**Kick-off: abrasive waterjet cutting table, large format**

Job shops that cut plate, stone, glass and gasket sheet want a table for full 5 × 10 ft sheets that needs no special foundation. Each customer already has, or buys separately, the pump, console, bulk abrasive hopper and abrasive removal unit. We supply the table and its cutting head. We plan 60 a year at a middle price: cost matters, but not at the expense of downtime.

**Work**
- Cutting area 3048 × 1524 mm; stock up to 100 mm thick must pass under the raised head.
- The bed carries 400 kg/m² over the whole area.
- Rapid moves at 300 mm/s; position within 0.3 mm anywhere on the bed.
- The operator can set the water from 50 mm below the stock's underside to 35 mm above it.
- The jet wears out whatever holds the stock. One person must be able to renew it, no piece over 20 kg, without cutting or welding.

**Site**
- Floor space 4.7 × 2.6 m, loose hoses excluded.
- Empty mass under 2.1 t, for a common 2.5 t fork truck.
- Wet air and garnet dust, 2,000 hours a year.

**Connections**
- Water at 3400 bar through a 0.25 mm orifice, by quarter-inch cone-and-thread tube.
- Air at 6 bar; garnet hose 16 mm outside diameter; half-inch overflow.
- 230 V single phase, 700 W for the table.

**Safety**
- Electrical equipment to EN 60204-1. An emergency stop within reach on both long sides must stop the motion and the jet.

We have our own fabrication, machining and assembly. Outside firms offer castings, forgings, mouldings, extrusions, coatings, heat treatment, gears and printed parts, and the trade stocks motion, fluid and control components.

**Design reasoning**

**Loads that set the sizes**

Full stock is 3.048 × 1.524 × 400 = 1,860 kg. Water 0.7 m deep presses 6.9 kPa on the foot of the walls. The jet pushes back with less than 2 × 0.051 mm² × 340 N/mm² = 35 N, so motion is sized by mass and dirt, not cutting force. I estimate 107 kg for the whole moving gantry, 25 kg of it carriage and head, and plan for 2 m/s².

**Design decisions**

1. **The catcher tank is also the machine base.** A separate rail frame would isolate the guides from the water. In 100 × 100 × 5 tube it adds about 260 kg, nearly all the slack in mass, and 240 mm of width, where 140 mm are left. The tank is therefore a 6 mm S235 weldment with six 70 × 70 × 5 posts a side. Between posts the wall sees 0.0069 × 700² / 12 / 6 = 47 MPa. A 3 mm wall would see 188 MPa and bulge about 8 mm.

2. **Align the rails with the tank full.** Water bends a post out by about 0.24 mm, and the bearers sag and tilt it as well. Each aluminium rail carrier sits on shims and clearance holes, with jack screws giving 1.5 mm up or down. As a simple beam over 770 mm it sags 0.11 mm under 620 N, the heavier gantry side; continuity reduces that.

3. **Keep guides outside and below the rim.** The rail seats are at 825 mm, the rim at 950 mm. An angle guard roofs each rail, and sealed blocks carry scrapers. Long bellows would take up length at both ends and collect garnet.

4. **Raise the water with air.** Pumping garnet-laden water to a reserve tank wears the pump. Instead the rear 600 mm is a closed chamber, open below its skirt at 250 mm. With the tank filled to 799 mm, it displaces (799 − 250) × 598 / 3254 = 101 mm of level, up to the overflow at 900 mm. That needs 0.065 bar. A float switch shuts off the air at 905 mm, and a relief valve opens at 0.09 bar. Four stays tie the skirt to the rear wall, and a weir keeps settled garnet from its slot.

5. **Make the bed from loose bars on edge.** Slats 80 × 3 drop into notched carriers, carriers into 130 × 10 beams, and beams onto jack bolts. Thin edges give the jet little to strike. At the 110 mm section under a slot, full stock puts about 47 MPa in a beam. The beam is the heaviest piece, at 18 kg. A welded grid would have to be cut out.

6. **Drive both gantry ends by rack and pinion.** A 25 mm screw 3.3 m long whirls near 300 rpm; with 10 mm lead it needs 1,800. One motor with a 20 mm cross shaft would twist 0.19 mm at the far pinion under 540 N. So each end has its own motor, and one home switch a side squares the gantry.

7. **Spring the pinion into mesh.** Motor, 3:1 belt and pinion hang on a swinging plate. Its pivot lies on the rack's pitch line, so drive force has no lever about it. Only tooth separation does: 810 × tan 20° = 295 N. With the plate's weight, the spring must give about 150 N. The pinion is to be hardened, which the model doesn't specify yet; the racks stay soft and straight.

8. **A low hollow beam.** The 120 × 90 mm extrusion carries two rails on top, the X rack behind and cables inside. A 250 N carriage at midspan bends it 0.12 mm. Its underside is 250 mm above the slats.

9. **A short screw-driven head slide.** A 16 × 5 ball screw gives 110 mm of travel. It can run back under load, so the Z motor has a brake. A post in a slot limits travel; bellows and a sheath protect the screw.

10. **Separate the head's wearing parts.** Orifice, mixing insert and carbide tube each come out. Seats are metal to metal with a weep hole. The inlet tube, 5.5 mm bore in a 16.6 mm thread root, reaches about 760 MPa equivalent stress at its bore, hence 420 stainless tempered to 32 HRC and a round thread run-out.

**Force available against force needed**

| Axis | Needed, with drag allowance | Rated | Speed |
|---|---|---|---|
| Y, heavier side | 62 × 2 + 75 ≈ 200 N | 540 N | 333 mm/s at 637 motor rpm |
| X | 25 × 2 + 60 = 110 N | 250 N | 333 mm/s |
| Z | about 60 N plus hose pull | 800 N | 60 mm/s |

**Power, cables and stopping**

Drives and supplies sit in an unvented cabinet on the rear wall, shedding 120 W at an estimated 18 K rise. Eight lines run through an enclosed chain up the left gantry end; four continue through a second chain to the carriage. A stop button on each beam end and a rope-pull switch along each long side open a safety relay. The buttons travel with the gantry and can be 3 m from the operator, so the ropes run on fixed arms, 738 mm up and 43 mm outside the drive covers. The relay cuts both valve coils at once, and the jet valve closes by springs. Without power X and Y would coast to their buffers, so the relay also signals the controller to brake them: at 2 m/s² a rapid move ends in 0.333 / 2 = 0.17 s. A delayed contact cuts motor power after 0.5 s.

**Making 60 a year**

- Tank, trays, covers and cabinet: laser-cut and folded sheet, with sawn sections; no press tools. The side walls are split behind a post to keep the folds short.
- Gantry ends: sand-cast A356, 120 a year, because one shape holds the motor, bosses and cable room. Pads are milled afterwards.
- Drive covers: vacuum formed, with draft. Beam caps: sintered nylon.
- Plates that locate guides: milled 6061. Shafts and head parts: turned.
- Long rails serve as drill jigs for their own threads; racks have 6.2 mm holes for M5 to absorb drift.
- Bought: guides, ball screw, motors, chains, valves, high-pressure tube and electrics.

**Assembly and service**

1. Weld the tank, tap its rail pads from a levelled jig, leak test and paint.
2. Fit feet and valves; drop in the bed.
3. Fill, then shim and bolt on carriers, rails and racks.
4. Add saddles, gantry ends and beam, tightening the right end last to the rail gauge.
5. Hang the bench-built drives; build carriage, slide and head.
6. Fit chains, cables, cabinet, covers and stop ropes.

In service, the bed lifts out bar by bar, a hatch opens the chamber, and the X and Y guide blocks are greased from outside.

**Check against the brief**

- Cutting area: met, 3048 × 1524 mm, with 20 mm more to each buffer.
- Stock height: met; the nozzle rises 112 mm above the slats.
- Bed load: to be tested. The loose bars pass by calculation, the beams worst at 47 of 235 MPa, but their columns stand on the 6 mm floor plate between its bearers, 49 mm from the side walls. Its stress under (18,250 + 3,090) / 8 = 2,670 N a column must be worked out.
- Rapids: met, 333 mm/s.
- Position within 0.3 mm: to be tested. Emptying the tank lets the posts move back. First add up the errors of racks, squaring and posts.
- Water level: met by calculation, 61 mm below to 40 mm above the slat tops, where the overflow begins. For the full range, the fill must stay between 795 and 810 mm.
- Bed renewal: met, 18 kg at most.
- Floor space: met, about 4.21 × 2.46 m over the arms of the stop ropes.
- No special foundation: met on a concrete floor. Table, water and full stock weigh 7.7 t; even on four of the eight feet they press 75,500 / (4 × 15,400) = 1.2 N/mm², where concrete bears over 10.
- Empty mass: estimated 1,705 to 1,825 kg; to be weighed. The fork truck is to be checked too: the table's middle lies at least 0.95 m from the heels of the forks, where a 2.5 t truck rated at 0.5 m lifts only about 1.7 t. So the bed, 315 kg, must come out for lifting: 1,825 − 315 = 1,510 kg. The stop rope on the truck's side is unhooked too. The buyer has yet to be asked whether lifting without the bed will do.
- Air, garnet and overflow connections: met, by a 6 bar regulator, a 16 mm hose and a half-inch pipe.
- Water connection: the quarter-inch joint is met; 3400 bar is missed, because the head's inlet tube isn't certified for it.
- Power: not shown, to be measured. Both supplies fully loaded deliver 480 + 72 = 552 W and, at a guessed 85 % efficiency, draw 649 W, only 7 % under the limit. Their data sheets must show at least 552 / 700 = 79 %. With a motor supply of 12.5 A instead of 10 A they could draw 791 W. Rated motion on all axes at once, 491 W, is more than the 10 A supply gives, but the forces needed at full speed take only about 175 W before motor losses.
- Emergency stop: reach met, by a rope along each long side; the circuit is to be tested to EN 60204-1, and the stop timed.
- 2,000 h a year in garnet: to be tested, above all on the soft racks.
- Price: not costed.

Weak spots: the inlet tube has little reserve and needs a fatigue test. It could burst: a bought cutting-head inlet tube, certified for 4100 bar and made to seal on the orifice, must replace it. Its thread, length and seat have yet to be matched to the valve, the gland nut and the orifice, which may change the head body. The front wall has no posts: taken as a cantilever, its foot sees up to 0.0069 × 700² / 6 / 6 = 94 MPa, and its top edge bows by up to about 13 mm. It needs a folded rim like the side walls'. X and Y have no brakes, so they still coast to their buffers if the mains fail. If the controller misses the signal to brake, they run on under power for 0.5 s, up to 0.333 × 0.5 = 0.17 m, and then coast too. Their motors need power-off brakes, as on Z. The X buffers strike thin sheet only partly backed by the carriage plate; striker plates must back it fully.

**To do next**

The model that follows doesn't have the bought inlet tube yet; all five points hold up its release.

1. Fit and pressure-test the bought tube.
2. Test the stop circuit, and time the stop from ropes and buttons.
3. Weigh the table without its bed.
4. Measure the power.
5. Add the brakes, rim and striker plates, and work out the floor under the columns.

design.py (build123d, millimetres) builds the pieces and their assembly, and ends with product, the parts list, where each made piece names the folder of its shop programs. Part 1 of 5:

FILE: design.py
import math
from collections import defaultdict
from contextlib import contextmanager
from functools import cache

from build123d import *


# ---------------------------------------------------------------- axes and pose
Y_TRAVEL, X_TRAVEL, Z_TRAVEL = 3048, 1524, 110
OVERTRAVEL = 20  # from each end of the cutting area to the buffer
Y_END, X_END = Y_TRAVEL / 2 + OVERTRAVEL, X_TRAVEL / 2 + OVERTRAVEL
GANTRY_Y, CARRIAGE_X, LIFT = 3420, -30, 18  # middle of the beam, middle of the carriage, head above its lowest place

# ---------------------------------------------------------------- tank
TANK_FRONT, TANK_REAR, LENGTH, RISER_TOP = 30, 3900, 4205, 1520
MID_Y = (TANK_FRONT + TANK_REAR) / 2
RIM_X, RIM_Z, LIP_Z, FLOOR_Z = 950, 950, 900, 200
PLATE, PLATE_BEND = 6, 8
POST, POST_WALL, RIB_WALL, POST_PITCH = 70, 4, 5, 770
WALL_X = RIM_X - POST
INSIDE_L = TANK_REAR - TANK_FRONT - 2 * PLATE
POST_AT = [s * v for s in (-1, 1) for v in (POST_PITCH / 2, 1.5 * POST_PITCH, (INSIDE_L - POST) / 2)]
POST_AT.sort()
SEAM_AT = POST_AT[3]  # the side walls are butt welded behind a post
GUARD_AT = [v - math.copysign(20, v) if abs(v) == SEAM_AT else v for v in POST_AT]
BEARER_H, CAP_T, POCKET_W, POCKET_WALL = 100, 4, 200, 5
BEARER_Z = FLOOR_Z - BEARER_H
FOOT_AT = [s * v for s in (-1, 1) for v in ((TANK_REAR - TANK_FRONT - POST) / 2, SEAM_AT + (POCKET_W + POST) / 2)]
FOOT_X, FOOT_D, FOOT_PLATE = 875, 140, (150, POST, 20)
PAD = (POST, 60, 12)
PAD_PITCH = 40
PANEL_T, PANEL_Z = 2, 197
RELIEFS, RELIEF_H = [(-730, -370), (-220, 220), (370, 730)], 8
PANEL_SCREWS = [(x, z) for x in (-890, -295, 295, 890) for z in (230, 925)]
BOSS_D = 20
DECK_FRONT, SKIRT_Z = 3290, 250  # the skirt of the air chamber
WEIR_Y, WEIR_TOP, MOUSEHOLE = 3234, 500, 40  # holds the settled garnet back from the slot under the skirt
STAY_AT, STAY_Z, STAY_H = (-660, -220, 220, 660), 380, 80  # tie the skirt to the rear wall
FLOAT_AT, FLOAT_TAB, FLOAT_Z, FLOAT_THREAD = (-850, 3265), (36, 40), 928, (10, 1.5)  # the float switch opens at a level of 905
HATCH, HATCH_T, HATCH_LAP = (1100, 440), 4, 40
HANDLE, HANDLE_D, HANDLE_R, HANDLE_X = (130, 50), 10, 20, 400
GASKET_T, GASKET_FITTED, LIMITER_D = 3, 2, 22  # washers in the gasket limit its squeeze
HATCH_Y = (DECK_FRONT + TANK_REAR) / 2
HATCH_SCREWS = [(x, y) for x in (-530, -265, 0, 265, 530) for y in (-200, 0, 200) if y or abs(x) == 530]
PIPE_D, PIPE_WALL, OVERFLOW_Z = 21.3, 2.6, (150, 900)  # half-inch pipe
OVERFLOW_AT = (835, 3262)
AIR_AT, RELIEF_AT, DRAIN_AT = (300, 920), (650, 920), (650, 248)  # in the rear wall
SOCKET_D, SOCKET_L, G_HALF, G_PITCH, BONDED_T = 30, 35, 20.955, 1.814, 2.5  # G1/2
DRAIN_D, DRAIN_L, DRAIN_THREAD = 68, 56, (59.614, 2.309)  # G2
VALVE_SEAT = TANK_REAR - PLATE + SOCKET_L + BONDED_T

# ---------------------------------------------------------------- deck
SLAT, SLAT_PITCH, SLATS, SLAT_TOP = (1720, 80, 3), 50, 31, 860
FRAME_AT, DECK_BEAM_AT = (915, 2465), (-450, 450)  # two grids that lift out bar by bar
COMB, COMB_AT, NOTCH = (1546, 150, 3), (-750, -250, 250, 750), (3.2, 40)
COMB_Z = SLAT_TOP - SLAT[1] + NOTCH[1] - COMB[1]
DECK_BEAM, JACK_X, KEEPER, KEEPER_HOLE = (1740, 130, 10), 800, (80, 50, 4), 30
HALF_LAP, LAP_PLAY = 20, 0.4
DECK_BEAM_Z = COMB_Z + 2 * HALF_LAP - DECK_BEAM[1]
COLUMN, COLUMN_TOP, COLUMN_CAP = 50, 515, (60, 60, 15)
WORK, WORK_AT = (1250, 1250, 3), (-125, 960)

# ---------------------------------------------------------------- guides, racks and stops
RAIL20 = dict(w=20, h=17.5, seat=9, screw=5, deep=6, block=(44, 77.5, 30), holes=(32, 36))  # profile rail guide, size 20
RAIL15 = dict(w=15, h=15, seat=9.5, screw=4, deep=5, block=(34, 61.4, 28), holes=(26, 26))  # profile rail guide, size 15
RAIL_PITCH, Y_RAIL_L, X_RAIL_L, Z_RAIL_L = 60, 3420, 1800, 280
RAIL_CAP = (9.35, 2.2)
GREASE_Z, GREASE_THREAD, GREASE_DEPTH, GREASE_AF = 24, (6, 0.75), 5, 8
RAIL_PAD, SHIM, SHIM_T = (POST, 60, 10), (POST, 50), 2  # shims of 0.05 to 4 are picked for each pad and drawn as one
LEVEL_HOLE, ACCESS_HOLE, LEVEL_SCREW, WASHER_T = 11, 17, (6, 20), 1.6  # the carrier is set 1.5 up or down on its bolts
CARRIER_W, CARRIER_H, CARRIER_WALL, CARRIER_LEG, CARRIER_TOP = 40, 55, 12, 16, 825
CARRIER_X = RIM_X + RAIL_PAD[2] + SHIM_T
RAIL_X = CARRIER_X + CARRIER_W / 2
BOLT_Z = CARRIER_TOP - 28
GUARD, GUARD_Z, GUARD_SCREW_Z = (50, 30, 3), 912, 927
MODULE, PINION_TEETH, BACKLASH = 1.5, 20, 0.05  # off the teeth of rack and pinion each; the spring closes it
PITCH_R, TOOTH_PITCH = MODULE * PINION_TEETH / 2, math.pi * MODULE
RACK, RACK_HOLE, RACK_PITCH, Y_RACK_TEETH, X_RACK_TEETH = 20, 8, 125, 664, 340
LONG_ROW_HOLE = 6.2  # for M5 in racks and guards: takes up the drift of a row of holes 3 m long
PINION_OFF = RACK - MODULE + PITCH_R  # from the back of a rack to the pinion's axis
PINION_Z = CARRIER_TOP - CARRIER_H - PINION_OFF
ANGLE_W, ANGLE_FOOT, ANGLE_T, ANGLE_SCREWS = 30, 45, 8, (20, 35)
STOP_W, STOP_H, STOP_T, STOP_TAPER, BUFFER_D, BUFFER_L, BUFFER_Z = 40, 60, 10, 10, 20, 25, 46
SENSE_GAP, SWITCH_L = 6, 60  # the home switches
FLAG, FLAG_OUT, FLAG_SCREWS = (64, 14, 4), 8, (42, 56)  # begins beyond the cutting area, and holds its switch on as far as the buffer

# ---------------------------------------------------------------- drive units; z along the pinion, 0 under the drive plate
DRIVE_X, DRIVE_T, POST_H, POST_AF, FLOAT_D = 1100, 10, 50, 22, 15
PIVOT, PIVOT_FLANGE = (12, 24, 6), (26.5, 1.5)  # F6901
SLIP_WASHER = (PIVOT[0], PIVOT[1], PIVOT_FLANGE[1])
SPIGOT_D, SPIGOT_TOP, SPIGOT_THREAD, POST_LAND, POST_STUD = PIVOT[0] - 0.02, 28, (PIVOT[0], 1), 18, (10, 14)
BEARING = (17, 35, 10)  # 6003
HOUSING_D, HOUSING_L, HOUSING_LIP, FLANGE_D, FLANGE_T, LIP_BORE = 48, 98, 2, 72, 8, 30
FLANGE_SCREWS = [(x, y) for x in (-21, 21) for y in (-21, 21)]
SEAT_Z = HOUSING_LIP - HOUSING_L
TEETH_Z, SHOULDER_D, SHAFT_END = (-127, -105), 22, 34
SEATS = [(17.01, SEAT_Z, SEAT_Z + 12), (16.8, SEAT_Z + 12, -12), (17.01, -12, 2), (16.98, 2, SHAFT_END)]  # pressed in both bearings, sliding in the pulley
SPACER_L, SPACER_D, SPACER_BORE = -SEAT_Z - 2 * BEARING[2], BEARING[1] - 0.3, 18
PULLEY_Z, PULLEY_W, BELT_W, BELT_T, BELT_PITCH, PULLEY_TEETH = 13, 22, 15, 1.7, 5, (20, 60)  # HTD 5M
KEY, KEY_Z, KEY_DEPTH = (5, 16), 24, 3  # DIN 6885 A
SPRING_D, SPRING_WIRE, SPRING_L, SPRING_FREE, SPRING_GAP, SPRING_POST, SLEEVE_D = 12, 2, 27, 35, 5, 60, 7
NEMA34 = dict(side=86, square=69.6, pilot=73, screw=6, shaft=14, length=110)
NEMA23 = dict(side=57, square=47.14, pilot=38.1, screw=4, shaft=8, length=96)
Y_DRIVE = dict(motor=(0, 268), frame=NEMA34, posts=[(100, PITCH_R), (-100, PITCH_R), (0, 105)], spring=(-130, 33), pull=1,
               outline=[(-145, 0), (-35, -42), (35, -42), (120, 0), (120, 33), (50, 90), (50, 316), (-50, 316), (-50, 90), (-105, 33), (-145, 33)])
X_DRIVE = dict(motor=(-88, 62), frame=NEMA23, posts=[(-96, -PITCH_R), (28, 74), (-34, -74)], spring=(14, -42), pull=-1,
               outline=[(-119, -33), (-52, -92), (-16, -92), (-16, -42), (46, -42), (46, 93), (-119, 93)])
X_CABLE_HOLE, ACCESS_D = (-26, 78), 15

# ---------------------------------------------------------------- gantry ends; x along the rail, y up from the pinion, z outward
END_HALF, NECK_HALF, END_BOTTOM, SHOULDER_Y, NECK_Y, END_TOP = 175, 88, -72, 228, 262, 338
END_RIM, END_BACK, NECK_BACK, OVERHANG_Y, OVERHANG_HALF = -15, -88, -142, 198, 145
END_WALL, END_ROOF, DRAFT, STOCK, TOP_STOCK = 8, 18, 1.5, 2.5, 5.5
END_PAD, SPOT_Z, SPOT_D = END_BACK - 2, -78, 18
SADDLE_L, SADDLE_H, SADDLE_IN, BLOCK_AT, SCRAPER_T = 330, 45, 24, 110, 3
SADDLE_Z = CARRIER_TOP + RAIL20["block"][2]
SADDLE_OUT = DRIVE_X + END_PAD - RAIL_X
DOWEL, DOWEL_SEAT, DOWEL_IN, LEAD_IN = (6, 24), 5.97, 13, 0.5  # 6 m6: pressed so far into one piece, it slides into the other
DIAMOND_D, DIAMOND_LAND, DIAMOND_W = 5.97, 1, 4.8  # the second pin of each pair: over its two lands, their width, and its width between them
SADDLE_Y, SADDLE_SCREWS, SADDLE_DOWELS = SADDLE_Z + SADDLE_H / 2 - PINION_Z, (-148, -60, 60, 148), (-BLOCK_AT, BLOCK_AT)
SCRAPER_SCREWS = [(-12, 35), (16, 35)]
PILLARS, PILLAR_L, SEAL_T, SEAL_SQUEEZE = [(-135, 180), (135, 180), (-118, -26), (118, -26)], 100, 2, 0.5
COVER_T, COVER_R, COVER_DRAFT, COVER_DROP, COVER_RIM = 2.5, 18, 3, 10, END_RIM + GASKET_FITTED
BOARD, BOARD_HOLES, BOARD_LIFT = (80, 60, 1.6), [(x, y) for x in (-35, 35) for y in (-25, 25)], 8
TRUNK_AT, SENSORS_AT, VALVES_AT, STOP_AT = (-26, 0), [(26, -10), (26, 10)], (0, -21), (0, 21)  # the board's sockets
END_BOARD, END_SWITCH = (105, 75), (0, BOLT_Z - PINION_Z)
HANGER_SCREWS, HANGER_T = [(-2, -48), (23, -48)], 4
NOTCHES, NOTCH_R = [(-77, 77, END_TOP - 32, END_TOP + 16), (-82, -40, END_BOTTOM - 12, END_BOTTOM + 22)], 9  # for the cables
ENTRY_T, ENTRY_GRIP, ENTRY_SLIT = 8, 0.3, 0.6  # a rubber block closes the lower notch
ENTRY_HOLES = [(-72, -43, 8), (-72, -32, 8), (-72, -21, 6), (-61, -43, 6), (-61, -32, 8), (-61, -21, 6), (-50, -32, 6), (-50, -21, 8)]
HOUSING_HOLE, SWITCH_THREAD, SWITCH_GRIP = 56, (12, 1), 14
HOUSING_SEAL = (HOUSING_D - 4, 64, 10)  # a foam ring closes the hole and lets the housing float
RISER_X, RISER_HALF, RISER_EAR = (940, 1040), 86, 15
EAR_SCREWS = [(x, y) for x in (980, 1025) for y in (-78, 78)]
BEAM_SCREWS = [(x, y) for x in (960, 1015) for y in (-35, 35)]
EAR_DOWELS, BEAM_DOWELS = [(1002, y) for y in (-73, 73)], [(988, y) for y in (-42, 42)]

# ---------------------------------------------------------------- beam
BEAM_L, BEAM_W, BEAM_H, BEAM_TOP = 2 * DRIVE_X, 120, 90, 1200
BEAM_SIDE, BEAM_LAND, GROOVE = 6, 12, (8, 4)
BEAM_Z = BEAM_TOP - BEAM_H
RISER_H = BEAM_Z - PINION_Z - END_TOP
X_RAIL_AT, LEDGE, X_RACK_Z = (22, 98), (13, 12), -21  # from the beam's front and top edge
RIB_H, RIB_SPARE, DATUM_W = 2, 2, 4  # two ribs are milled down to seat the rails, and leave a shoulder for the front one
CAP_SCREWS, END_CAP_T, BUTTON_HOLE = [(-30, 39), (30, 39), (0, -39)], 6, 22.5
CAP_SLEEVE, CAP_SLEEVE_HOLE = (5.3, 7, END_CAP_T), 7.3  # steel sleeves carry the screws' preload past the nylon
WAY_Z, WAYS, WAY_OUT = -32, ((-27, 44), (27, 24)), (40, -60, 30)  # cable holes in the beam

# ---------------------------------------------------------------- carriage; from its middle, the beam's front and the beam's top
CAR_HALF, SKIN = 90, 1.5
CAR_Z, CAR_T, CAR_REAR, X_BLOCK_AT = RAIL20["block"][2], 15, 250, 48
X_PINION = (34, BEAM_W + PINION_OFF)
BACK_Y, BACK_T, BACK_Z = -8, 12, (-90, 255)
BACK_FACE = BACK_Y - BACK_T
KNEE, KNEE_L, KNEE_FOOT, KNEE_UP = 50, 170, [(x, 22) for x in (-48, 0, 48)], [(x, 78) for x in (-30, 0, 30)]
EDGE_SCREWS = [(x, CAR_Z + CAR_T / 2) for x in (-83.5, 83.5)]
EDGE_DOWELS = [(x, CAR_Z + CAR_T / 2) for x in (-48, 48)]
BOX_Z, BOX_SCREWS, LUG_SCREWS, GROMMET_AT = (20, 210), (25, 130), (175, 215), (20, 60)
HOOD_LAP, HOOD_SCREWS, CLINCH_HOLE = 22, [(CAR_HALF - 14, y) for y in (25, 225)], 5.4
GROMMET_HOLE, GROMMET_WAYS = 36, [(6, 5, 8), (-6, -5, 6), (-6, 5, 6)]  # place and diameter of the Z cable and the two air lines
X_SWITCH, Z_SWITCH = (-40, BEAM_W / 2), (-36, 165)
CAR_BOARD, ISLAND_AT = (20, 150), (-70, 126)
COVER_Y, WINDOW, Z_PLATE_T = -140, (100, 22), 10
COVER_SCREWS, ROOF_SCREWS, SOLE_SCREWS = (-45, -115), (-60, 0, 60), (-70, -45, 45, 70)
Z_RAIL_X, Z_RAIL_MID, Z_BLOCK_AT = 60, 60, (-45, 30)
SLIDE_Y, SLIDE_T, SLIDE_HALF, SLIDE_Z = BACK_FACE - RAIL15["block"][2], 12, 79, (-145, -78, 62)
SLIDE_FACE = SLIDE_Y - SLIDE_T
PIN_D, PIN_AF, PIN_THREAD, PIN_Z, SLOT_W, SLOT_DEPTH = 10, 22, (10, 1), 15, 12, 7
SCREW_Y, SCREW_D, LEAD, SCREW_END = -86, 16, 5, 10  # ball screw 1605
NUT_D, NUT_Z, NUT_BLOCK_H, NUT_FLANGE = 28, 22, 24, (48, 10)
NUT_BORE = NUT_D + 0.1
SHEATH_D, SHEATH_BORE, SHEATH_L, SHEATH_T = 24, 19, 116, 3
NUT_SCREWS = [(x * 19 * math.cos(math.pi / 4), y * 19 * math.sin(math.pi / 4)) for x in (-1, 1) for y in (-1, 1)]
BLOCK_HALF, BLOCK_NOSE, BLOCK_SCREWS, BLOCK_DOWELS = 30, 24, (-20, 20), (-9, 9)
THRUST, THRUST_Z, THRUST_H, THRUST_LIP = (12, 28, 8), 188, 22, 24  # a pair of 7001
THRUST_SEAT = 2 * THRUST[2] - 0.3  # the outer rings stand proud of the block, so that the retainer clamps them
COUPLING_D, COUPLING_Z, HUB_L, DISC_T, DISC_BORE, TONGUE = 25, 225, 10, 8, 12, (6, 3)  # Oldham coupling 25 x 28
RETAINER_T, RETAINER_SCREWS = 5, [(x, y) for x in (-17, 17) for y in (-17, 17)]
HOPPER_AT, HOPPER_NECK, CLAMP_Z, CLAMP_H, CLAMP_SCREWS = (-135, -110), 50, 215, 25, (6, 19)
GUIDE_Z, GUIDE_T, GUIDE_BORE, GUIDE_SCREWS = 104, 10, 6.8, (-125, -108)

# ---------------------------------------------------------------- 1/4 inch cone-and-thread joints for 4100 bar; lengths from the tube's tip
TUBE_D, TUBE_BORE, TUBE_X, TUBE_R, WHIP_END = 6.35, 2.11, 112, 32, 60
CONE_ANGLE, SEAT_ANGLE, CONE_TIP = 59, 60, 3.2
TUBE_THREAD, PORT_THREAD = (TUBE_D, 0.907), (14.29, 1.411)  # 1/4-28 UNF left-hand, 9/16-18 UNF
TUBE_THREAD_END, COLLAR, COLLAR_D = 14.3, (4, 13.5), 9.5
PORT_FLOOR, PORT_FACE, TIP_GAP = 1, 12, 11
TUBE_GLAND = (3, 15, 24, 36)  # where its thread, its hexagon and its collet begin, and where it ends

# ---------------------------------------------------------------- head; heights from the tip of the mixing tube
HEAD_Y, TIP_Z = -205, SLAT_TOP + 2 - BEAM_TOP
TUBE_TOP = RISER_TOP - WHIP_END - TIP_GAP - BEAM_TOP - TIP_Z - LIFT
BRACKET_HALF, BRACKET_H, VALVE_D, CLAMP_GAP, CLAMP_CAP, CLAMP_BOLT = 34, 40, 40, 0.5, 30, 27
BRACKET_SCREWS = [(x, z) for x in (-18, 18) for z in (10, 30)]
BRACKET_DOWELS = [(x, BRACKET_H / 2) for x in (-27, 27)]
NOZZLE_D, NOZZLE_L, INSERT_D, BLAST_T = 7.14, 76.2, 10, 3  # mixing tube 7.14 x 76.2
MIX_Z = NOZZLE_L + INSERT_D / 2
JEWEL_Z, JEWEL_T, COLLAR_T, HEAD_D, HEAD_TOP, STEM_Z = 93, 3, 7, 38, 120, 52
INLET_Z, INLET_BORE, INLET_END, GLAND_AF = JEWEL_Z + JEWEL_T, 5.5, 176, 32
GLAND_Z = INLET_Z + COLLAR_T
JEWEL_D, LAND_D = 15, 7.5
BODY_FLATS, INLET_FLATS, NUT_FLATS = (32, 79, 14), (17, 140, 14), (19, 42.5, 12)  # across, middle and width of the spanner flats
INSERT_X, INSERT_PLAY, GARNET_BORE, JET_BORE, WEEP_D, PORT_Z, PORT_X = (-9, 10), 0.15, 4.5, 5.5, 2, 181, 22
INSERT_PIN, INSERT_PIN_SEAT, INSERT_PIN_AT = (4, 28), 3.97, (7.5, -4.5)  # crosses the insert's seat beyond and below the jet
INSERT_FLAT = (4.5, INSERT_PIN_AT[1] + INSERT_PIN[0] / 2 + 0.05)  # where it begins, and its height from the insert's axis
VALVE_FOOT, INLET_TIP, COVE_Z, COVE_R = 155, 7, 150, 2

# ---------------------------------------------------------------- drag chains, trays and cabinet
LINK, LINK_W, LINK_H, LINK_TURN, LINK_BOLT = 65, 90, 34, 30, 39.5
BEND = [LINK_TURN / 2, *[LINK_TURN] * 5, LINK_TURN / 2]
CHAIN_RISE = sum(LINK * math.sin(math.radians(LINK_TURN * (k + 0.5))) for k in range(6))
FIXED_BOLTS = [(x, y) for x in (-LINK_BOLT, LINK_BOLT) for y in (10, 35)]
MOVING_BOLTS = [(x, LINK - y) for x, y in FIXED_BOLTS]
TRAY_W, TRAY_T, TRAY_Z, TRAY_LIPS, TRAY_SCREW_Z = 135, 3, 342, (60, 43), (392, 290)
TRAY_Y, RAMP, TAIL_Z, GUSSET = (40, 1990, 3720), (3745, 3890), 250, (120, 70)
LIP_HOLES, LIP_HOLE_Z, TRAY_COVER_Y, TRAY_COVER_T = [265 + 580 * k for k in range(6)], 20, 1880, 2
REAR_DRAIN_X = 114  # from the posts: the rear tray's drain slots lie beside the cables
TAIL_WINDOW = (90, 3945, 4095)  # the cables come down through it
Y_CHAIN = dict(name="Y", low=3, up=25, at=(-1015, 1885, TRAY_Z + TRAY_T + LINK_H / 2), across=(-1, 0, 0), on="frame", to="gantry")
X_CHAIN = dict(name="X", low=6, up=7, at=(195, GANTRY_Y + 135, BEAM_Z + TRAY_T + LINK_H / 2), across=(0, -1, 0), on="gantry", to="carriage")
X_TRAY_X, X_TRAY_W, X_TRAY_SCREWS = (120, 1000), 134, (160, 430, 700, 940)
HOSE_D, HOSE_AT = 16, (-20, -460, -900)  # the garnet hose, and its brackets on the back of the beam
HOSE_BRACKET, HOSE_FOOT, HOSE_SCREWS, CLIP_Z = (40, 155, 90), 42, (-10, 10), 80  # width, reach and height
CLIP_D, CLIP_W, CLIP_T, CLIP_ARM = 21, 12, 1, 18  # P-clip DIN 3016
CABINET, CABINET_T, CABINET_AT = (800, 500, 170), 2, (-400, 580)
CABINET_PADS = [(x, y) for x in (-340, 340) for y in (-215, 215)]
CABINET_FRAME, CABINET_DOOR, LID_LAP, LID_PLAY = (870, 570, 6), (770, 470), 16, 3
LID_SCREWS = [(x, y) for x in (-418, -140, 140, 418) for y in (-268, 0, 268) if y or abs(x) == 418]
LID_Z = CABINET[2] + CABINET_FRAME[2] + GASKET_FITTED
GLANDS = [(y, z) for y in (-160, -120) for z in (34, 66, 98, 130)] + [(90, 66)]  # the last one is for the left stop rope's switch
INLETS, SWITCH_AT = [(-160, 60), (-110, 60), (-60, 60), (-210, 60)], (0, 60)  # the last one is for the right stop rope's switch
REGULATOR_AT = (480, 700)
ROPE_X, ROPE_Z, ROPE_ARM = 1200, 720, (280, 50, 5)  # the stop ropes pass outside the drive covers, and their arms above the Y chain
ROPE_Y, ROPE_EAR = (MID_Y + POST_AT[0], MID_Y + POST_AT[-1]), 5
ROPE_EYE, ROPE_ENTRY = (70, 18), 50  # where the rope begins, along it and above the arm, and where the switch's cable does
UNITS = {  # place in the cabinet, width, height and depth
    "Servo drive": ([(330, -15), (255, -15), (180, -15), (105, -15)], (55, 150, 97)),
    "Motion controller": ([(-10, -15)], (120, 150, 45)),
    "Safety relay": ([(-130, -15)], (23, 100, 110)),
    "Contactor": ([(-200, -15)], (45, 80, 85)),
    "Mains filter": ([(-290, -15)], (60, 110, 45)),
    "Circuit breaker": ([(-250, 160)], (36, 85, 70)),
    "Motor supply": ([(150, 160)], (215, 115, 50)),
    "Control supply": ([(-110, 160)], (130, 100, 40)),
}
EARTH_AT, LID_EARTH, LUG_T, TAB = [(-350, 100), (-350, 140)], (-350, -100), 0.8, 14
PIPE_THREAD = (G_HALF, G_PITCH)

X, Y, Z = Vector(1, 0, 0), Vector(0, 1, 0), Vector(0, 0, 1)
COARSE = {3: 0.5, 4: 0.7, 5: 0.8, 6: 1, 8: 1.25, 10: 1.5, 16: 2, 20: 2.5}
CLEAR = {3: 3.4, 4: 4.5, 5: 5.5, 6: 6.6, 8: 9}
CUT = Mode.SUBTRACT


# ================================================================ features
def at(point, up=Z, along=None):
    return Location(Plane(point, along, up) if along is not None else Plane(point, z_dir=up))


def row(pitch, count):
    return [(k - (count - 1) / 2) * pitch for k in range(count)]


def grid(w, h, x=0, y=0):
    return [(x + i * w / 2, y + j * h / 2) for i in (-1, 1) for j in (-1, 1)]


def level(points, z):
    return [(x, y, z) for x, y in points]


def block(x0, x1, y0, y1, z0, z1, mode=Mode.ADD):
    with Locations(((x0 + x1) / 2, (y0 + y1) / 2, (z0 + z1) / 2)):
        Box(abs(x1 - x0), abs(y1 - y0), abs(z1 - z0), mode=mode)


def studs(points, way, d, length, mode=Mode.ADD):
    with Locations(*[at(p, way) for p in points]):
        Cylinder(d / 2, length, align=(Align.CENTER, Align.CENTER, Align.MIN), mode=mode)


def holes(points, way, d, length):
    studs(points, way, d, length, CUT)


def blind(points, way, d, depth):
    """Drilled holes that end in the drill's point."""
    holes(points, way, d, depth)
    with Locations(*[at(Vector(p) + way * depth, way) for p in points]):
        Cone(d / 2, 0, 0.3 * d, align=(Align.CENTER, Align.CENTER, Align.MIN), mode=CUT)


def tapped(points, way, d, depth, pitch=None):
    """Blind threads; the core is drilled two pitches deeper."""
    pitch = pitch or COARSE[d]
    holes(points, way, d, depth)
    blind(points, way, round(d - pitch + 0.01, 1), depth + 2 * pitch)


def lead_in(points, way, d):
    """A chamfer at the mouth of holes."""
    with Locations(*[at(p, way) for p in points]):
        Cone(d / 2 + LEAD_IN, d / 2, LEAD_IN, align=(Align.CENTER, Align.CENTER, Align.MIN), mode=CUT)


def dowel_seats(points, way, depth=DOWEL_IN):
    blind(points, way, DOWEL_SEAT, depth + 1)
    lead_in(points, way, DOWEL_SEAT)


def dowel_holes(points, way, length):
    holes(points, way, DOWEL[0], length)
    lead_in(points, way, DOWEL[0])


def outline(points, radii=0, plane=Plane.XY):
    """A polygon with a radius at each corner."""
    radii = radii if isinstance(radii, list) else [radii] * len(points)
    if sum(a[0] * b[1] - a[1] * b[0] for a, b in zip(points, points[1:] + points[:1])) < 0:
        points, radii = points[::-1], radii[::-1]
    with BuildSketch(plane) as sketch:
        add(Face(Wire.make_polygon(points)))
        for point, radius in zip(points, radii):
            if radius:
                fillet(sketch.vertices().sort_by_distance((*point, 0))[0], radius)
    return sketch.sketch


def rectangle(x0, x1, y0, y1, radius=0, plane=Plane.XY):
    return outline([(x0, y0), (x1, y0), (x1, y1), (x0, y1)], radius, plane)


def folded(points, t, r, plane=Plane.XY):
    """The section of a bent sheet: one face runs through the points, and the metal lies to their left."""
    ways = [(Vector(b) - Vector(a)).normalized() for a, b in zip(points, points[1:])]
    sides = [Z.cross(w) for w in ways]
    shifts = [sides[0], *((a + b) / (1 + a.dot(b)) for a, b in zip(sides, sides[1:])), sides[-1]]
    other = [tuple(Vector(p) + s * t)[:2] for p, s in zip(points, shifts)]
    left = [a.cross(b).Z > 0 for a, b in zip(ways, ways[1:])]
    return outline(points + other[::-1], [0, *(r + t * k for k in left), 0, 0, *(r + t * (not k) for k in left[::-1]), 0], plane)


def pan(w, h, depth, t):
    """A sheet on z = 0 with its four edges folded up."""
    for a, b, plane, way in ((w, h, Plane.XZ, Y), (h, w, Plane.YZ, X)):
        extrude(folded([(-a / 2, depth), (-a / 2, 0), (a / 2, 0), (a / 2, depth)], t, t, plane), b / 2 - 2 * t, way, both=True)
    for s in (-1, 1):
        block(s * w / 2, s * (w / 2 - t), t + 0.5 - h / 2, h / 2 - t - 0.5, 3 * t, depth)
        block(t + 0.5 - w / 2, w / 2 - t - 0.5, s * h / 2, s * (h / 2 - t), 3 * t, depth)


def turn(profile, mode=Mode.ADD):
    """Revolves radii and heights about z."""
    revolve(outline(list(profile), 0, Plane.XZ), Axis.Z, mode=mode)


def hexagon(flats, z0, z1, mode=Mode.ADD, first=30):
    corners = [tuple(Vector(flats / math.sqrt(3), 0).rotate(Axis.Z, first + 60 * k))[:2] for k in range(6)]
    extrude(outline(corners, 0, Plane.XY.offset(z0)), z1 - z0, Z, mode=mode)


def spanner_flats(across, middle, width):
    for s in (-1, 1):
        block(-across, across, s * across / 2, s * across, middle - width / 2, middle + width / 2, CUT)


def ring(bore, d, height, z=0):
    with BuildPart() as part:
        studs([(0, 0, z)], Z, d, height)
        holes([(0, 0, z)], Z, bore, height)
    return part.part


def box_section(w, h, wall, length):
    """Hollow section along z."""
    with BuildSketch() as section:
        RectangleRounded(w, h, 2 * wall)
        RectangleRounded(w - 2 * wall, h - 2 * wall, wall, mode=CUT)
    extrude(section.sketch, length)


def angle(foot, height, t, width):
    """Angle section: the heel on the x axis, the foot along +y."""
    extrude(outline([(0, 0), (foot, 0), (foot, t), (t, t), (t, height), (0, height)], 0, Plane.YZ), width / 2, X, both=True)


def plate(w, h, t, radius=0):
    extrude(rectangle(-w / 2, w / 2, -h / 2, h / 2, radius), t, Z)


def rail_holes(length):
    return row(RAIL_PITCH, math.ceil(length / RAIL_PITCH))


def rack_holes(teeth):
    return row(RACK_PITCH, math.ceil(teeth * TOOTH_PITCH / RACK_PITCH - 0.1))


def foot_screws(heel, way):
    """The two screws in the foot of an angle bracket."""
    return [heel + way * v for v in ANGLE_SCREWS]


Y_STOP = Y_END + SADDLE_L / 2 + SCRAPER_T + BUFFER_L
X_STOP = X_END + CAR_HALF + BUFFER_L
Y_FLAGS = [(s * (Y_TRAVEL / 2 + FLAG_OUT), s) for s in (-1, 1)]
X_FLAGS = [(X_SWITCH[0] + s * (X_TRAVEL / 2 + FLAG_OUT), s) for s in (-1, 1)]
CARRIER_BOLTS = [y + v for y in POST_AT for v in row(PAD_PITCH, 2)]
LEVEL_SCREWS = CARRIER_BOLTS[1:6:2] + CARRIER_BOLTS[6::2]


def flag_screws(flags):
    return [start + s * v for start, s in flags for v in FLAG_SCREWS]


def spring_heel(drive):
    return drive["spring"][1] + drive["pull"] * SPRING_GAP


def spring_screws(drive):
    return [(drive["spring"][0], y) for y in foot_screws(spring_heel(drive), drive["pull"])]


def chain_frame(chain):
    return at(chain["at"], Z, chain["across"])


def chain_links(chain):
    """The place of the fixed end, of each link and of the moving end."""
    places = [chain_frame(chain) * Pos(0, -LINK)]
    for bend in [0] * chain["low"] + BEND + [0] * chain["up"]:
        places.append(places[-1] * Pos(0, LINK) * Rot(bend, 0, 0))
    return places


def chain_bolts(chain, end):
    """Where the bolts of the fixed (0) or the moving (-1) end stand in the machine."""
    return [(chain_links(chain)[end] * Pos(x, y)).position for x, y in (MOVING_BOLTS if end else FIXED_BOLTS)]


# ================================================================ tank
def make_floor_plate():
    with BuildPart() as part:
        plate(2 * WALL_X, INSIDE_L / 3, PLATE)
    return part.part


def make_drain_floor_plate():
    with BuildPart() as part:
        plate(2 * WALL_X, INSIDE_L / 3, PLATE)
        holes([(OVERFLOW_AT[0], OVERFLOW_AT[1] - MID_Y - INSIDE_L / 3, 0)], Z, PIPE_D + 0.4, PLATE)
    return part.part


def side_wall(start, end):
    """Part of the right wall with its folded rim; y from the middle of the tank, z from the floor plate."""
    foot = FLOOR_Z + PLATE
    with BuildPart() as part:
        path = [(POST, LIP_Z - foot), (POST, RIM_Z - foot), (-PLATE, RIM_Z - foot), (-PLATE, 0)]
        extrude(folded(path, PLATE, PLATE_BEND, Plane.XZ.offset(-start)), end - start, Y)
        holes([(POST, y, GUARD_SCREW_Z - foot) for y in GUARD_AT if start < y < end], -X, 5, PLATE)
    return part.part


def make_long_side_wall():
    return side_wall(-INSIDE_L / 2, SEAM_AT)


def make_short_side_wall():
    return side_wall(SEAM_AT, INSIDE_L / 2)


def make_front_wall():
    with BuildPart() as part:
        extrude(rectangle(-RIM_X, RIM_X, 0, RIM_Z - FLOOR_Z), PLATE, Z)
    return part.part


def make_rear_wall():
    with BuildPart() as part:
        extrude(rectangle(-RIM_X, RIM_X, 0, RIM_Z - FLOOR_Z), PLATE, Z)
        for (x, z), d in ((AIR_AT, SOCKET_D), (RELIEF_AT, SOCKET_D), (DRAIN_AT, DRAIN_D)):
            holes([(x, z - FLOOR_Z, 0)], Z, d + 0.4, PLATE)
    return part.part


def make_air_chamber():
    """The rear deck and its skirt: air let in under it drives the water up over the work."""
    with BuildPart() as part:
        path = [(TANK_REAR - PLATE - HATCH_Y, 0), (DECK_FRONT - HATCH_Y, 0), (DECK_FRONT - HATCH_Y, SKIRT_Z - RIM_Z)]
        extrude(folded(path, PLATE, PLATE_BEND, Plane.YZ), WALL_X - PLATE, X, both=True)
        w, h = (v / 2 - HATCH_LAP for v in HATCH)
        extrude(rectangle(-w, w, -h, h, 20), PLATE, -Z, mode=CUT)
        holes(level(HATCH_SCREWS, 0), -Z, 6, PLATE)
    return part.part


def make_settling_weir():
    """The water reaches the chamber over its top; the cut corners let the tank drain."""
    half, top = WALL_X - PLATE, WEIR_TOP - FLOOR_Z - PLATE
    with BuildPart() as part:
        side = [(half - MOUSEHOLE, 0), (half, MOUSEHOLE), (half, top)]
        extrude(outline(side + [(-x, y) for x, y in side[::-1]]), PLATE, Z)
    return part.part


STAY_Y = (DECK_FRONT + PLATE, TANK_REAR - PLATE)


def make_skirt_stay():
    with BuildPart() as part:
        plate(STAY_Y[1] - STAY_Y[0], STAY_H, PLATE)
    return part.part


def make_float_tab():
    w, length = FLOAT_TAB
    root = DECK_FRONT - FLOAT_AT[1]
    with BuildPart() as part:
        extrude(rectangle(-w / 2, w / 2, root - length, root, [10, 10, 0, 0]), PLATE, Z)
        holes([(0, 0, 0)], Z, FLOAT_THREAD[0] + 0.5, PLATE)
    return part.part


def make_hatch():
    with BuildPart() as part:
        plate(*HATCH, HATCH_T, 20)
        holes(level(HATCH_SCREWS, 0), Z, CLEAR[6], HATCH_T)
    return part.part


def make_hatch_handle():
    w, h = HANDLE
    with BuildPart() as part:
        with BuildLine() as path:
            FilletPolyline((0, -w / 2, 0), (0, -w / 2, h), (0, w / 2, h), (0, w / 2, 0), radius=HANDLE_R)
        with BuildSketch(Plane((0, -w / 2, 0))):
            Circle(HANDLE_D / 2)
        sweep(path=path.wire())
    return part.part


def make_hatch_gasket():
    with BuildPart() as part:
        plate(*HATCH, GASKET_T, 20)
        w, h = (v / 2 - HATCH_LAP for v in HATCH)
        extrude(rectangle(-w, w, -h, h, 20), GASKET_T, Z, mode=CUT)
        holes(level(HATCH_SCREWS, 0), Z, LIMITER_D + 0.5, GASKET_T)
    return part.part


def make_post():
    with BuildPart() as part:
        box_section(POST, POST, RIB_WALL, LIP_Z - FLOOR_Z)
        holes([(POST / 2, 0, z - FLOOR_Z) for z in TRAY_SCREW_Z], -X, 5, RIB_WALL)
        holes([(POST / 2, y, BOLT_Z - FLOOR_Z) for y in row(PAD_PITCH, 2)], -X, 8, RIB_WALL)
    return part.part


def make_bearer():
    with BuildPart() as part:
        box_section(POST, BEARER_H, POST_WALL, 2 * (RIM_X - CAP_T))
        holes([(0, -BEARER_H / 2, RIM_X - CAP_T + x) for x in (-FOOT_X, FOOT_X)], Y, 24, POST_WALL)
    return part.part


def make_bearer_cap():
    with BuildPart() as part:
        plate(POST, BEARER_H, CAP_T, 2 * POST_WALL)
    return part.part


def make_fork_pocket():
    with BuildPart() as part:
        box_section(POCKET_W, BEARER_H, POCKET_WALL, 2 * RIM_X)
    return part.part


def make_foot_plate():
    with BuildPart() as part:
        plate(*FOOT_PLATE, 5)
        holes([(0, 0, 0)], Z, 20, FOOT_PLATE[2])
    return part.part


def tapped_pad(size):
    with BuildPart() as part:
        plate(*size, 6)
        holes([(x, 0, 0) for x in row(PAD_PITCH, 2)], Z, 8, size[2])
    return part.part


def make_weld_pad():
    return tapped_pad(PAD)


def make_rail_pad():
    """Drilled and tapped with its post after welding, from one levelled jig for the whole side."""
    return tapped_pad(RAIL_PAD)


def make_tray_gusset():
    with BuildPart() as part:
        w, h = GUSSET
        extrude(outline([(0, 0), (w, 0), (w, -12), (12, -h), (0, -h)], [0, 3, 6, 6, 0]), PLATE, Z)
    return part.part


def make_rope_arm():
    """Sawn angle: its flat leg carries the switch or the anchor of a stop rope."""
    length, w, t = ROPE_ARM
    with BuildPart() as part:
        angle(w, w, t, length)
        holes([(ROPE_X - RIM_X - length / 2 + x, w / 2, 0) for x in row(PAD_PITCH, 2)], Z, 5, t)
    return part.part


def make_panel_boss():
    with BuildPart() as part:
        studs([(0, 0, 0)], Z, BOSS_D, TANK_FRONT - PANEL_T)
        tapped([(0, 0, TANK_FRONT - PANEL_T)], -Z, 6, 14)
    return part.part


def make_front_panel():
    """Folded at the top and the sides; its lower edge is relieved between the screws."""
    h, t, middle = RIM_Z - PANEL_Z, PANEL_T, (PANEL_Z + RIM_Z) / 2
    with BuildPart() as part:
        pan(2 * RIM_X, h, TANK_FRONT, t)
        block(t + 0.4 - RIM_X, RIM_X - t - 0.4, -h / 2, 2 * t - h / 2, 0, TANK_FRONT, CUT)
        block(2 * t - RIM_X, RIM_X - 2 * t, -h / 2, 2 * t - h / 2, 0, t)
        for x0, x1 in RELIEFS:
            extrude(rectangle(x0, x1, -h, RELIEF_H - h / 2, 4), t, Z, mode=CUT)
        holes([(x, z - middle, 0) for x, z in PANEL_SCREWS], Z, CLEAR[6], t)
    return part.part


def make_overflow_pipe():
    return ring(PIPE_D - 2 * PIPE_WALL, PIPE_D, OVERFLOW_Z[1] - OVERFLOW_Z[0])


def make_weld_socket():
    return ring(G_HALF, SOCKET_D, SOCKET_L)


# ================================================================ deck
def make_deck_column():
    with BuildPart() as part:
        box_section(COLUMN, COLUMN, POST_WALL, COLUMN_TOP - FLOOR_Z - PLATE)
        holes([(-COLUMN / 2, 0, 25)], X, 10, POST_WALL)
    return part.part


def make_column_cap():
    with BuildPart() as part:
        plate(*COLUMN_CAP, 8)
        holes([(0, 0, 0)], Z, 16, COLUMN_CAP[2])
    return part.part


def make_deck_beam():
    """Stands on edge like the slats, so that the jet glances off it; the combs drop into its slots."""
    length, height, t = DECK_BEAM
    with BuildPart() as part:
        with BuildSketch():
            Rectangle(length, height, align=(Align.CENTER, Align.MIN))
            with Locations(*[(x, height) for x in COMB_AT]):
                Rectangle(COMB[2] + LAP_PLAY, HALF_LAP, align=(Align.CENTER, Align.MAX), mode=CUT)
        extrude(amount=t / 2, both=True)
    return part.part


def make_deck_keeper():
    """Lies round a jack bolt's head, so that the beam can't be pushed off it."""
    with BuildPart() as part:
        plate(*KEEPER, 4)
        holes([(0, 0, 0)], Z, KEEPER_HOLE, KEEPER[2])
    return part.part


def make_slat_carrier():
    length, height, t = COMB
    with BuildPart() as part:
        with BuildSketch():
            Rectangle(length, height, align=(Align.CENTER, Align.MIN))
            with Locations(*[(x, height) for x in row(SLAT_PITCH, SLATS)]):
                Rectangle(*NOTCH, align=(Align.CENTER, Align.MAX), mode=CUT)
            with Locations(*[(x, 0) for x in DECK_BEAM_AT]):
                Rectangle(DECK_BEAM[2] + LAP_PLAY, HALF_LAP, align=(Align.CENTER, Align.MIN), mode=CUT)
        extrude(amount=t / 2, both=True)
    return part.part


def make_slat():
    with BuildPart() as part:
        extrude(rectangle(-SLAT[0] / 2, SLAT[0] / 2, -SLAT[1], 0), SLAT[2] / 2, Z, both=True)
    return part.part


# ================================================================ side rails
def carrier_section():
    """x outward from the rail shims, z from the top: a hollow bar with a leg for the rack."""
    w, h, t, z = CARRIER_W, CARRIER_H, CARRIER_WALL, BOLT_Z - CARRIER_TOP
    return [(0, 0), (w, 0), (w, -h), (t, -h), (t, -h - CARRIER_LEG), (0, -h - CARRIER_LEG)], [(t, z - 14), (w - t, z - 14), (w - t, z + 14), (t, z + 14)]


def make_rail_carrier():
    w, h, t, z = CARRIER_W, CARRIER_H, CARRIER_WALL, BOLT_Z - CARRIER_TOP
    skin, room = carrier_section()
    with BuildPart() as part:
        extrude(outline(skin, 0, Plane.XZ), INSIDE_L / 2, Y, both=True)
        extrude(outline(room, 0, Plane.XZ), INSIDE_L / 2, Y, both=True, mode=CUT)
        holes([(0, y, z) for y in CARRIER_BOLTS], X, LEVEL_HOLE, t)
        holes([(w, y, z) for y in CARRIER_BOLTS], -X, ACCESS_HOLE, t)
        holes([(t / 2, y, 0) for y in LEVEL_SCREWS], -Z, LEVEL_SCREW[0], -z)
        holes([(w, y, z) for y in flag_screws(Y_FLAGS)], -X, 5, t)
        holes([(w / 2, y, 0) for y in rail_holes(Y_RAIL_L)], -Z, 5, -z - 14)
        holes([(w / 2, y, 0) for s in (-1, 1) for y in foot_screws(s * Y_STOP, s)], -Z, 6, -z - 14)
        holes([(0, y, -h - RACK_HOLE) for y in rack_holes(Y_RACK_TEETH)], X, 5, t)
    return part.part


def make_rail_shim():
    """Drops over the two loosened bolts."""
    with BuildPart() as part:
        plate(*SHIM, SHIM_T, 2)
        for x in row(PAD_PITCH, 2):
            extrude(rectangle(x - CLEAR[8] / 2, x + CLEAR[8] / 2, -SHIM[1], CLEAR[8] / 2, 4), SHIM_T, Z, mode=CUT)
    return part.part


def make_switch_flag():
    length, w, t = FLAG
    with BuildPart() as part:
        extrude(rectangle(0, length, -w / 2, w / 2, 1), t, Z)
        holes([(x, 0, 0) for x in FLAG_SCREWS], Z, CLEAR[5], t)
    return part.part


def make_drip_guard():
    with BuildPart() as part:
        angle(*GUARD, INSIDE_L)
        holes([(x, 0, GUARD_SCREW_Z - GUARD_Z) for x in GUARD_AT], Y, LONG_ROW_HOLE, GUARD[2])
    return part.part


def rack(teeth):
    """Along x, its back on z = 0; a tooth stands in the middle."""
    slope, line, half = math.tan(math.radians(20)), RACK - MODULE, teeth * TOOTH_PITCH / 2
    gap = [(-1, 1), (-1, -1.25), (1, -1.25), (1, 1)]
    flanks = [(x + s * (TOOTH_PITCH / 4 + BACKLASH / 2 + slope * h * MODULE), line + h * MODULE) for x in row(TOOTH_PITCH, teeth) for s, h in gap]
    edge = Wire.make_polygon([(half, RACK), (half, 0), (-half, 0), (-half, RACK), *flanks])
    side = Face(edge, [Wire.make_circle(LONG_ROW_HOLE / 2, Plane((x, RACK_HOLE, 0))) for x in rack_holes(teeth)])
    with BuildPart() as part:
        extrude(Plane.XZ.offset(RACK / 2) * side, RACK, Y, clean=False)
    return part.part


def make_y_rack():
    return rack(Y_RACK_TEETH)


def make_x_rack():
    return rack(X_RACK_TEETH)


def make_stop_bracket():
    with BuildPart() as part:
        angle(ANGLE_FOOT, STOP_H, STOP_T, STOP_W)
        top = STOP_W / 2 - STOP_H * math.tan(math.radians(STOP_TAPER))
        extrude(outline([(-STOP_W / 2, 0), (STOP_W / 2, 0), (top, STOP_H), (-top, STOP_H)], 0, Plane.XZ), ANGLE_FOOT, Y, mode=Mode.INTERSECT)
        holes([(0, y, 0) for y in ANGLE_SCREWS], Z, CLEAR[6], STOP_T)
        holes([(0, 0, BUFFER_Z)], Y, 6, STOP_T)
    return part.part


# ================================================================ chain trays
def chain_tray(start, end, drain_x):
    """x from the posts, y from the tray's front end, z from its underside."""
    with BuildPart() as part:
        path = [(-TRAY_W, TRAY_LIPS[1]), (-TRAY_W, 0), (0, 0), (0, TRAY_LIPS[0])]
        extrude(folded(path, TRAY_T, TRAY_T, Plane.XZ), end - start, Y)
        holes([(0, MID_Y + y - start, TRAY_SCREW_Z[0] - TRAY_Z) for y in POST_AT if start < MID_Y + y < end], -X, CLEAR[5], TRAY_T)
        holes([(-TRAY_W, y - start, LIP_HOLE_Z) for y in LIP_HOLES if start < y < end], X, 4, TRAY_T)
        if start < Y_CHAIN["at"][1] < end:
            holes([(p.X + RIM_X, p.Y - start, 0) for p in chain_bolts(Y_CHAIN, 0)], Z, CLEAR[5], TRAY_T)
        for y in row(POST_PITCH / 2, 4):  # drain slots
            middle = (end - start) / 2 + y
            extrude(rectangle(-drain_x - 4, -drain_x + 4, middle - 25, middle + 25, 3), TRAY_T, Z, mode=CUT)
    return part.part


def make_front_tray():
    return chain_tray(*TRAY_Y[:2], TRAY_W / 2)


def make_rear_tray():
    return chain_tray(*TRAY_Y[1:], REAR_DRAIN_X)


TRAY_COVER_SCREWS = [y for y in LIP_HOLES if y > TRAY_COVER_Y]


def make_tray_cover():
    """Roofs the cables behind the chain: one leg stands in the tray, the other is screwed to the outer lip."""
    t, top, inner = TRAY_COVER_T, TRAY_LIPS[1] + 2 * TRAY_COVER_T, -3 * TRAY_T
    with BuildPart() as part:
        path = [(inner, TRAY_T), (inner, top), (-TRAY_W - t, top), (-TRAY_W - t, LIP_HOLE_Z - 12)]
        extrude(folded(path, t, t, Plane.XZ), TRAY_Y[2] - TRAY_COVER_Y, Y)
        holes([(-TRAY_W, y - TRAY_COVER_Y, LIP_HOLE_Z) for y in TRAY_COVER_SCREWS], -X, CLEAR[4], t)
    return part.part


TAIL = [(y - TRAY_Y[2], z - TRAY_Z) for y, z in ((TRAY_Y[2], TRAY_Z), (RAMP[0], TRAY_Z), (RAMP[1], TAIL_Z), (LENGTH, TAIL_Z))]


def make_tail_floor():
    with BuildPart() as part:
        extrude(folded(TAIL, TRAY_T, TRAY_T, Plane.YZ), TRAY_W / 2 - TRAY_T, X, both=True)
    return part.part


def make_tail_cover():
    w, start, end = TAIL_WINDOW
    with BuildPart() as part:
        extrude(folded(TAIL, TRAY_T, TRAY_T, Plane.YZ), TRAY_W / 2, X, both=True)
        extrude(rectangle(-w / 2, w / 2, start - TRAY_Y[2], end - TRAY_Y[2], 10), TRAY_Z, -Z, mode=CUT)
    return part.part


def make_tail_cheek():
    with BuildPart() as part:
        extrude(outline(TAIL + [(y, z + TRAY_LIPS[1]) for y, z in TAIL[::-1]], [0, 3, 6, 3, 3, 6, 6, 0]), TRAY_T, Z)
        holes([(MID_Y + POST_AT[-1] - TRAY_Y[2], TRAY_SCREW_Z[1] - TRAY_Z, 0)], Z, CLEAR[5], TRAY_T)
    return part.part

def make_chain_hanger():
    """Carries the moving end of the Y chain under the left gantry end."""
    low = Y_CHAIN["at"][2] + CHAIN_RISE + LINK_H / 2 - PINION_Z
    bolts = [(GANTRY_Y - p.Y, low, -p.X - DRIVE_X) for p in chain_bolts(Y_CHAIN, -1)]
    middle = -Y_CHAIN["at"][0] - DRIVE_X
    with BuildPart() as part:
        path = [(low, middle + 48), (low, END_PAD - HANGER_T), (HANGER_SCREWS[0][1] + 12, END_PAD - HANGER_T)]
        extrude(folded(path, HANGER_T, HANGER_T, Plane.YZ.offset(-14)), 49, X)
        block(35, 40, low, low + HANGER_T, END_PAD + 10, middle + 48)
        block(40, 86, low, low + HANGER_T, middle - 48, middle + 48)
        holes(bolts, Y, CLEAR[5], HANGER_T)
        holes(level(HANGER_SCREWS, END_PAD), -Z, CLEAR[6], HANGER_T)
    return part.part


def make_beam_tray():
    """y from the back of the beam, z from its underside."""
    with BuildPart() as part:
        path = [(0, 42), (0, 0), (X_TRAY_W, 0), (X_TRAY_W, 22)]
        extrude(folded(path, TRAY_T, TRAY_T, Plane.YZ.offset(X_TRAY_X[0])), X_TRAY_X[1] - X_TRAY_X[0], X)
        holes([(x, 0, BEAM_H + WAY_OUT[1]) for x in X_TRAY_SCREWS], Y, CLEAR[5], TRAY_T)
        holes([(p.X, p.Y - GANTRY_Y - BEAM_W / 2, 0) for p in chain_bolts(X_CHAIN, 0)], Z, CLEAR[5], TRAY_T)
    return part.part


def make_hose_bracket():
    """Holds the garnet hose behind the path of the carriage; y from the back of the beam, z from its underside."""
    w, reach, h = HOSE_BRACKET
    with BuildPart() as part:
        extrude(folded([(0, HOSE_FOOT), (0, 0), (reach, 0), (reach, h)], TRAY_T, TRAY_T, Plane.YZ), w / 2, X, both=True)
        holes([(x, 0, BEAM_H + WAY_OUT[1]) for x in HOSE_SCREWS], Y, CLEAR[5], TRAY_T)
        holes([(0, reach, CLIP_Z)], -Y, CLEAR[5], TRAY_T)
    return part.part


def make_chain_lug():
    """Carries the moving end of the X chain beside the carriage box."""
    top = X_CHAIN["at"][2] + CHAIN_RISE - LINK_H / 2 - BEAM_TOP
    middle = X_CHAIN["at"][1] - GANTRY_Y + BEAM_W / 2
    with BuildPart() as part:
        path = [(CAR_HALF + 50, top), (CAR_HALF, top), (CAR_HALF, CAR_Z - 4)]
        extrude(folded(path, TRAY_T, TRAY_T, Plane.XZ.offset(-middle)), 48, Y, both=True)
        holes([(p.X - CARRIAGE_X, p.Y - GANTRY_Y + BEAM_W / 2, top) for p in chain_bolts(X_CHAIN, -1)], -Z, CLEAR[5], TRAY_T)
        holes([(CAR_HALF, y, CAR_Z + CAR_T / 2) for y in LUG_SCREWS], X, CLEAR[5], TRAY_T)
    return part.part


# ================================================================ gantry ends
def end_outline(inset, top, corner, z):
    """The shield-shaped outline of a gantry end and of its cover."""
    slope = math.atan2(NECK_Y - SHOULDER_Y, END_HALF - NECK_HALF)
    drop = inset * math.tan(math.pi / 4 - slope / 2)
    side = [(END_HALF - inset, END_BOTTOM + inset), (END_HALF - inset, SHOULDER_Y - drop), (NECK_HALF - inset, NECK_Y - drop), (NECK_HALF - inset, top)]
    radii = [80 - inset, 30 - inset, 25 + inset, corner]
    return outline(side + [(-x, y) for x, y in side[::-1]], radii + radii[::-1], Plane.XY.offset(z))


def end_body(inset, top):
    """The casting's outside, or with an inset the room in it: deep in the neck, shallow beside the rail."""
    with BuildPart() as deep:
        extrude(end_outline(inset, top, inset, END_RIM + STOCK), END_RIM + STOCK - NECK_BACK - inset, -Z, taper=DRAFT)
    with BuildPart() as keep:
        block(-200, 200, -100, 400, END_BACK + inset, 0)
        neck = rectangle(inset - OVERHANG_HALF, OVERHANG_HALF - inset, OVERHANG_Y + inset, 400, 20 - inset, Plane.XY.offset(END_BACK + inset))
        extrude(neck, END_BACK - NECK_BACK + 1, -Z, taper=DRAFT)
    with BuildPart() as part:
        add(deep.part)
        add(keep.part, mode=Mode.INTERSECT)
        backs = part.faces().filter_by(Plane.XY).sort_by(Axis.Z)[:2]
        fillet(backs.edges().filter_by(lambda e: e.center().Y < END_TOP), 4 if inset else 6)
    return part.part


END_BOSSES = [(p, 26) for p in Y_DRIVE["posts"] + [END_SWITCH]] + [(p, 16) for p in PILLARS]
END_BOSSES += [((END_BOARD[0] + x, END_BOARD[1] + y), 12) for x, y in BOARD_HOLES]
SPRING_PAD = (Y_DRIVE["spring"][0], spring_heel(Y_DRIVE) + ANGLE_FOOT / 2, 26, ANGLE_FOOT + 4)
BACK_PADS = [(-160, 160, SADDLE_Y - 19, SADDLE_Y + 19), (-16, 37, HANGER_SCREWS[0][1] - 13, HANGER_SCREWS[0][1] + 13)]


@cache
def end_casting():
    """As it leaves the sand, with stock on the rim, the top, the bosses and the pads."""
    floor, seat = END_BACK + END_WALL, STOCK - POST_H
    with BuildPart() as part:
        add(end_body(0, END_TOP + TOP_STOCK))
        add(end_body(END_WALL, END_TOP - END_ROOF), mode=CUT)
        for (x, y), d in END_BOSSES:
            with Locations((x, y, floor)):
                Cone(d / 2 + 1.5, d / 2, seat - floor, align=(Align.CENTER, Align.CENTER, Align.MIN))
        x, y, w, h = SPRING_PAD
        extrude(rectangle(x - w / 2, x + w / 2, y - h / 2, y + h / 2, 8, Plane.XY.offset(seat)), seat - floor, -Z, taper=-2)
        with Locations(*[(x, SADDLE_Y, floor) for x in SADDLE_SCREWS]):
            Cone(SPOT_D / 2 + 3, SPOT_D / 2 + 1, SPOT_Z + 2 - floor, align=(Align.CENTER, Align.CENTER, Align.MIN))
        for x0, x1, y0, y1 in BACK_PADS:
            extrude(rectangle(x0, x1, y0, y1, 8, Plane.XY.offset(END_BACK)), END_BACK - END_PAD + STOCK, -Z, taper=10)
    return part.part


def make_gantry_end():
    seat = -POST_H
    with BuildPart() as part:
        add(end_casting())
        block(-200, 200, -100, 400, END_RIM, 0, CUT)
        block(-200, 200, END_TOP, 400, NECK_BACK - 1, 0, CUT)
        block(-200, 200, -100, OVERHANG_Y - 10, END_PAD - 10, END_PAD, CUT)
        for (x, y), d in END_BOSSES:
            holes([(x, y, seat)], Z, d + 4, STOCK + 1)
        x, y, w, h = SPRING_PAD
        block(x - w / 2 - 2, x + w / 2 + 2, y - h / 2 - 2, y + h / 2 + 2, seat, seat + STOCK + 1, CUT)
        for notch in NOTCHES:
            extrude(rectangle(*notch, NOTCH_R, Plane.XY.offset(seat)), POST_H, Z, mode=CUT)
        holes([(0, 0, END_BACK)], Z, HOUSING_HOLE, END_WALL)
        holes([(x, SADDLE_Y, SPOT_Z) for x in SADDLE_SCREWS], Z, SPOT_D, 3)
        holes([(x, SADDLE_Y, END_PAD) for x in SADDLE_SCREWS], Z, CLEAR[8], 20)
        dowel_holes([(x, SADDLE_Y, END_PAD) for x in SADDLE_DOWELS], Z, 20)
        holes(level(HANGER_SCREWS, END_PAD), Z, 6, 12)
        holes([(*END_SWITCH, seat)], -Z, SWITCH_THREAD[0], SWITCH_GRIP)
        holes([(*END_SWITCH, END_BACK)], Z, SWITCH_THREAD[0] + 1, seat - END_BACK - SWITCH_GRIP)
        tapped(level(Y_DRIVE["posts"], seat), -Z, POST_STUD[0], POST_STUD[1] + 3)
        tapped(level(spring_screws(Y_DRIVE), seat), -Z, 6, 15)
        tapped(level(PILLARS, seat), -Z, 5, 11)
        tapped([(END_BOARD[0] + x, END_BOARD[1] + y, seat) for x, y in BOARD_HOLES], -Z, 3, 8)
        tapped([(y, END_TOP, x - DRIVE_X) for x, y in EAR_SCREWS], -Y, 6, 12)
        dowel_seats([(y, END_TOP, x - DRIVE_X) for x, y in EAR_DOWELS], -Y)
    return part.part


def entry_block():
    """Lies flat: y is the gantry end's z."""
    extrude(rectangle(NOTCHES[1][0] - ENTRY_GRIP, NOTCHES[1][1] + ENTRY_GRIP, -POST_H, END_RIM, 1), ENTRY_T, Z)


def make_blank_entry():
    with BuildPart() as part:
        entry_block()
    return part.part
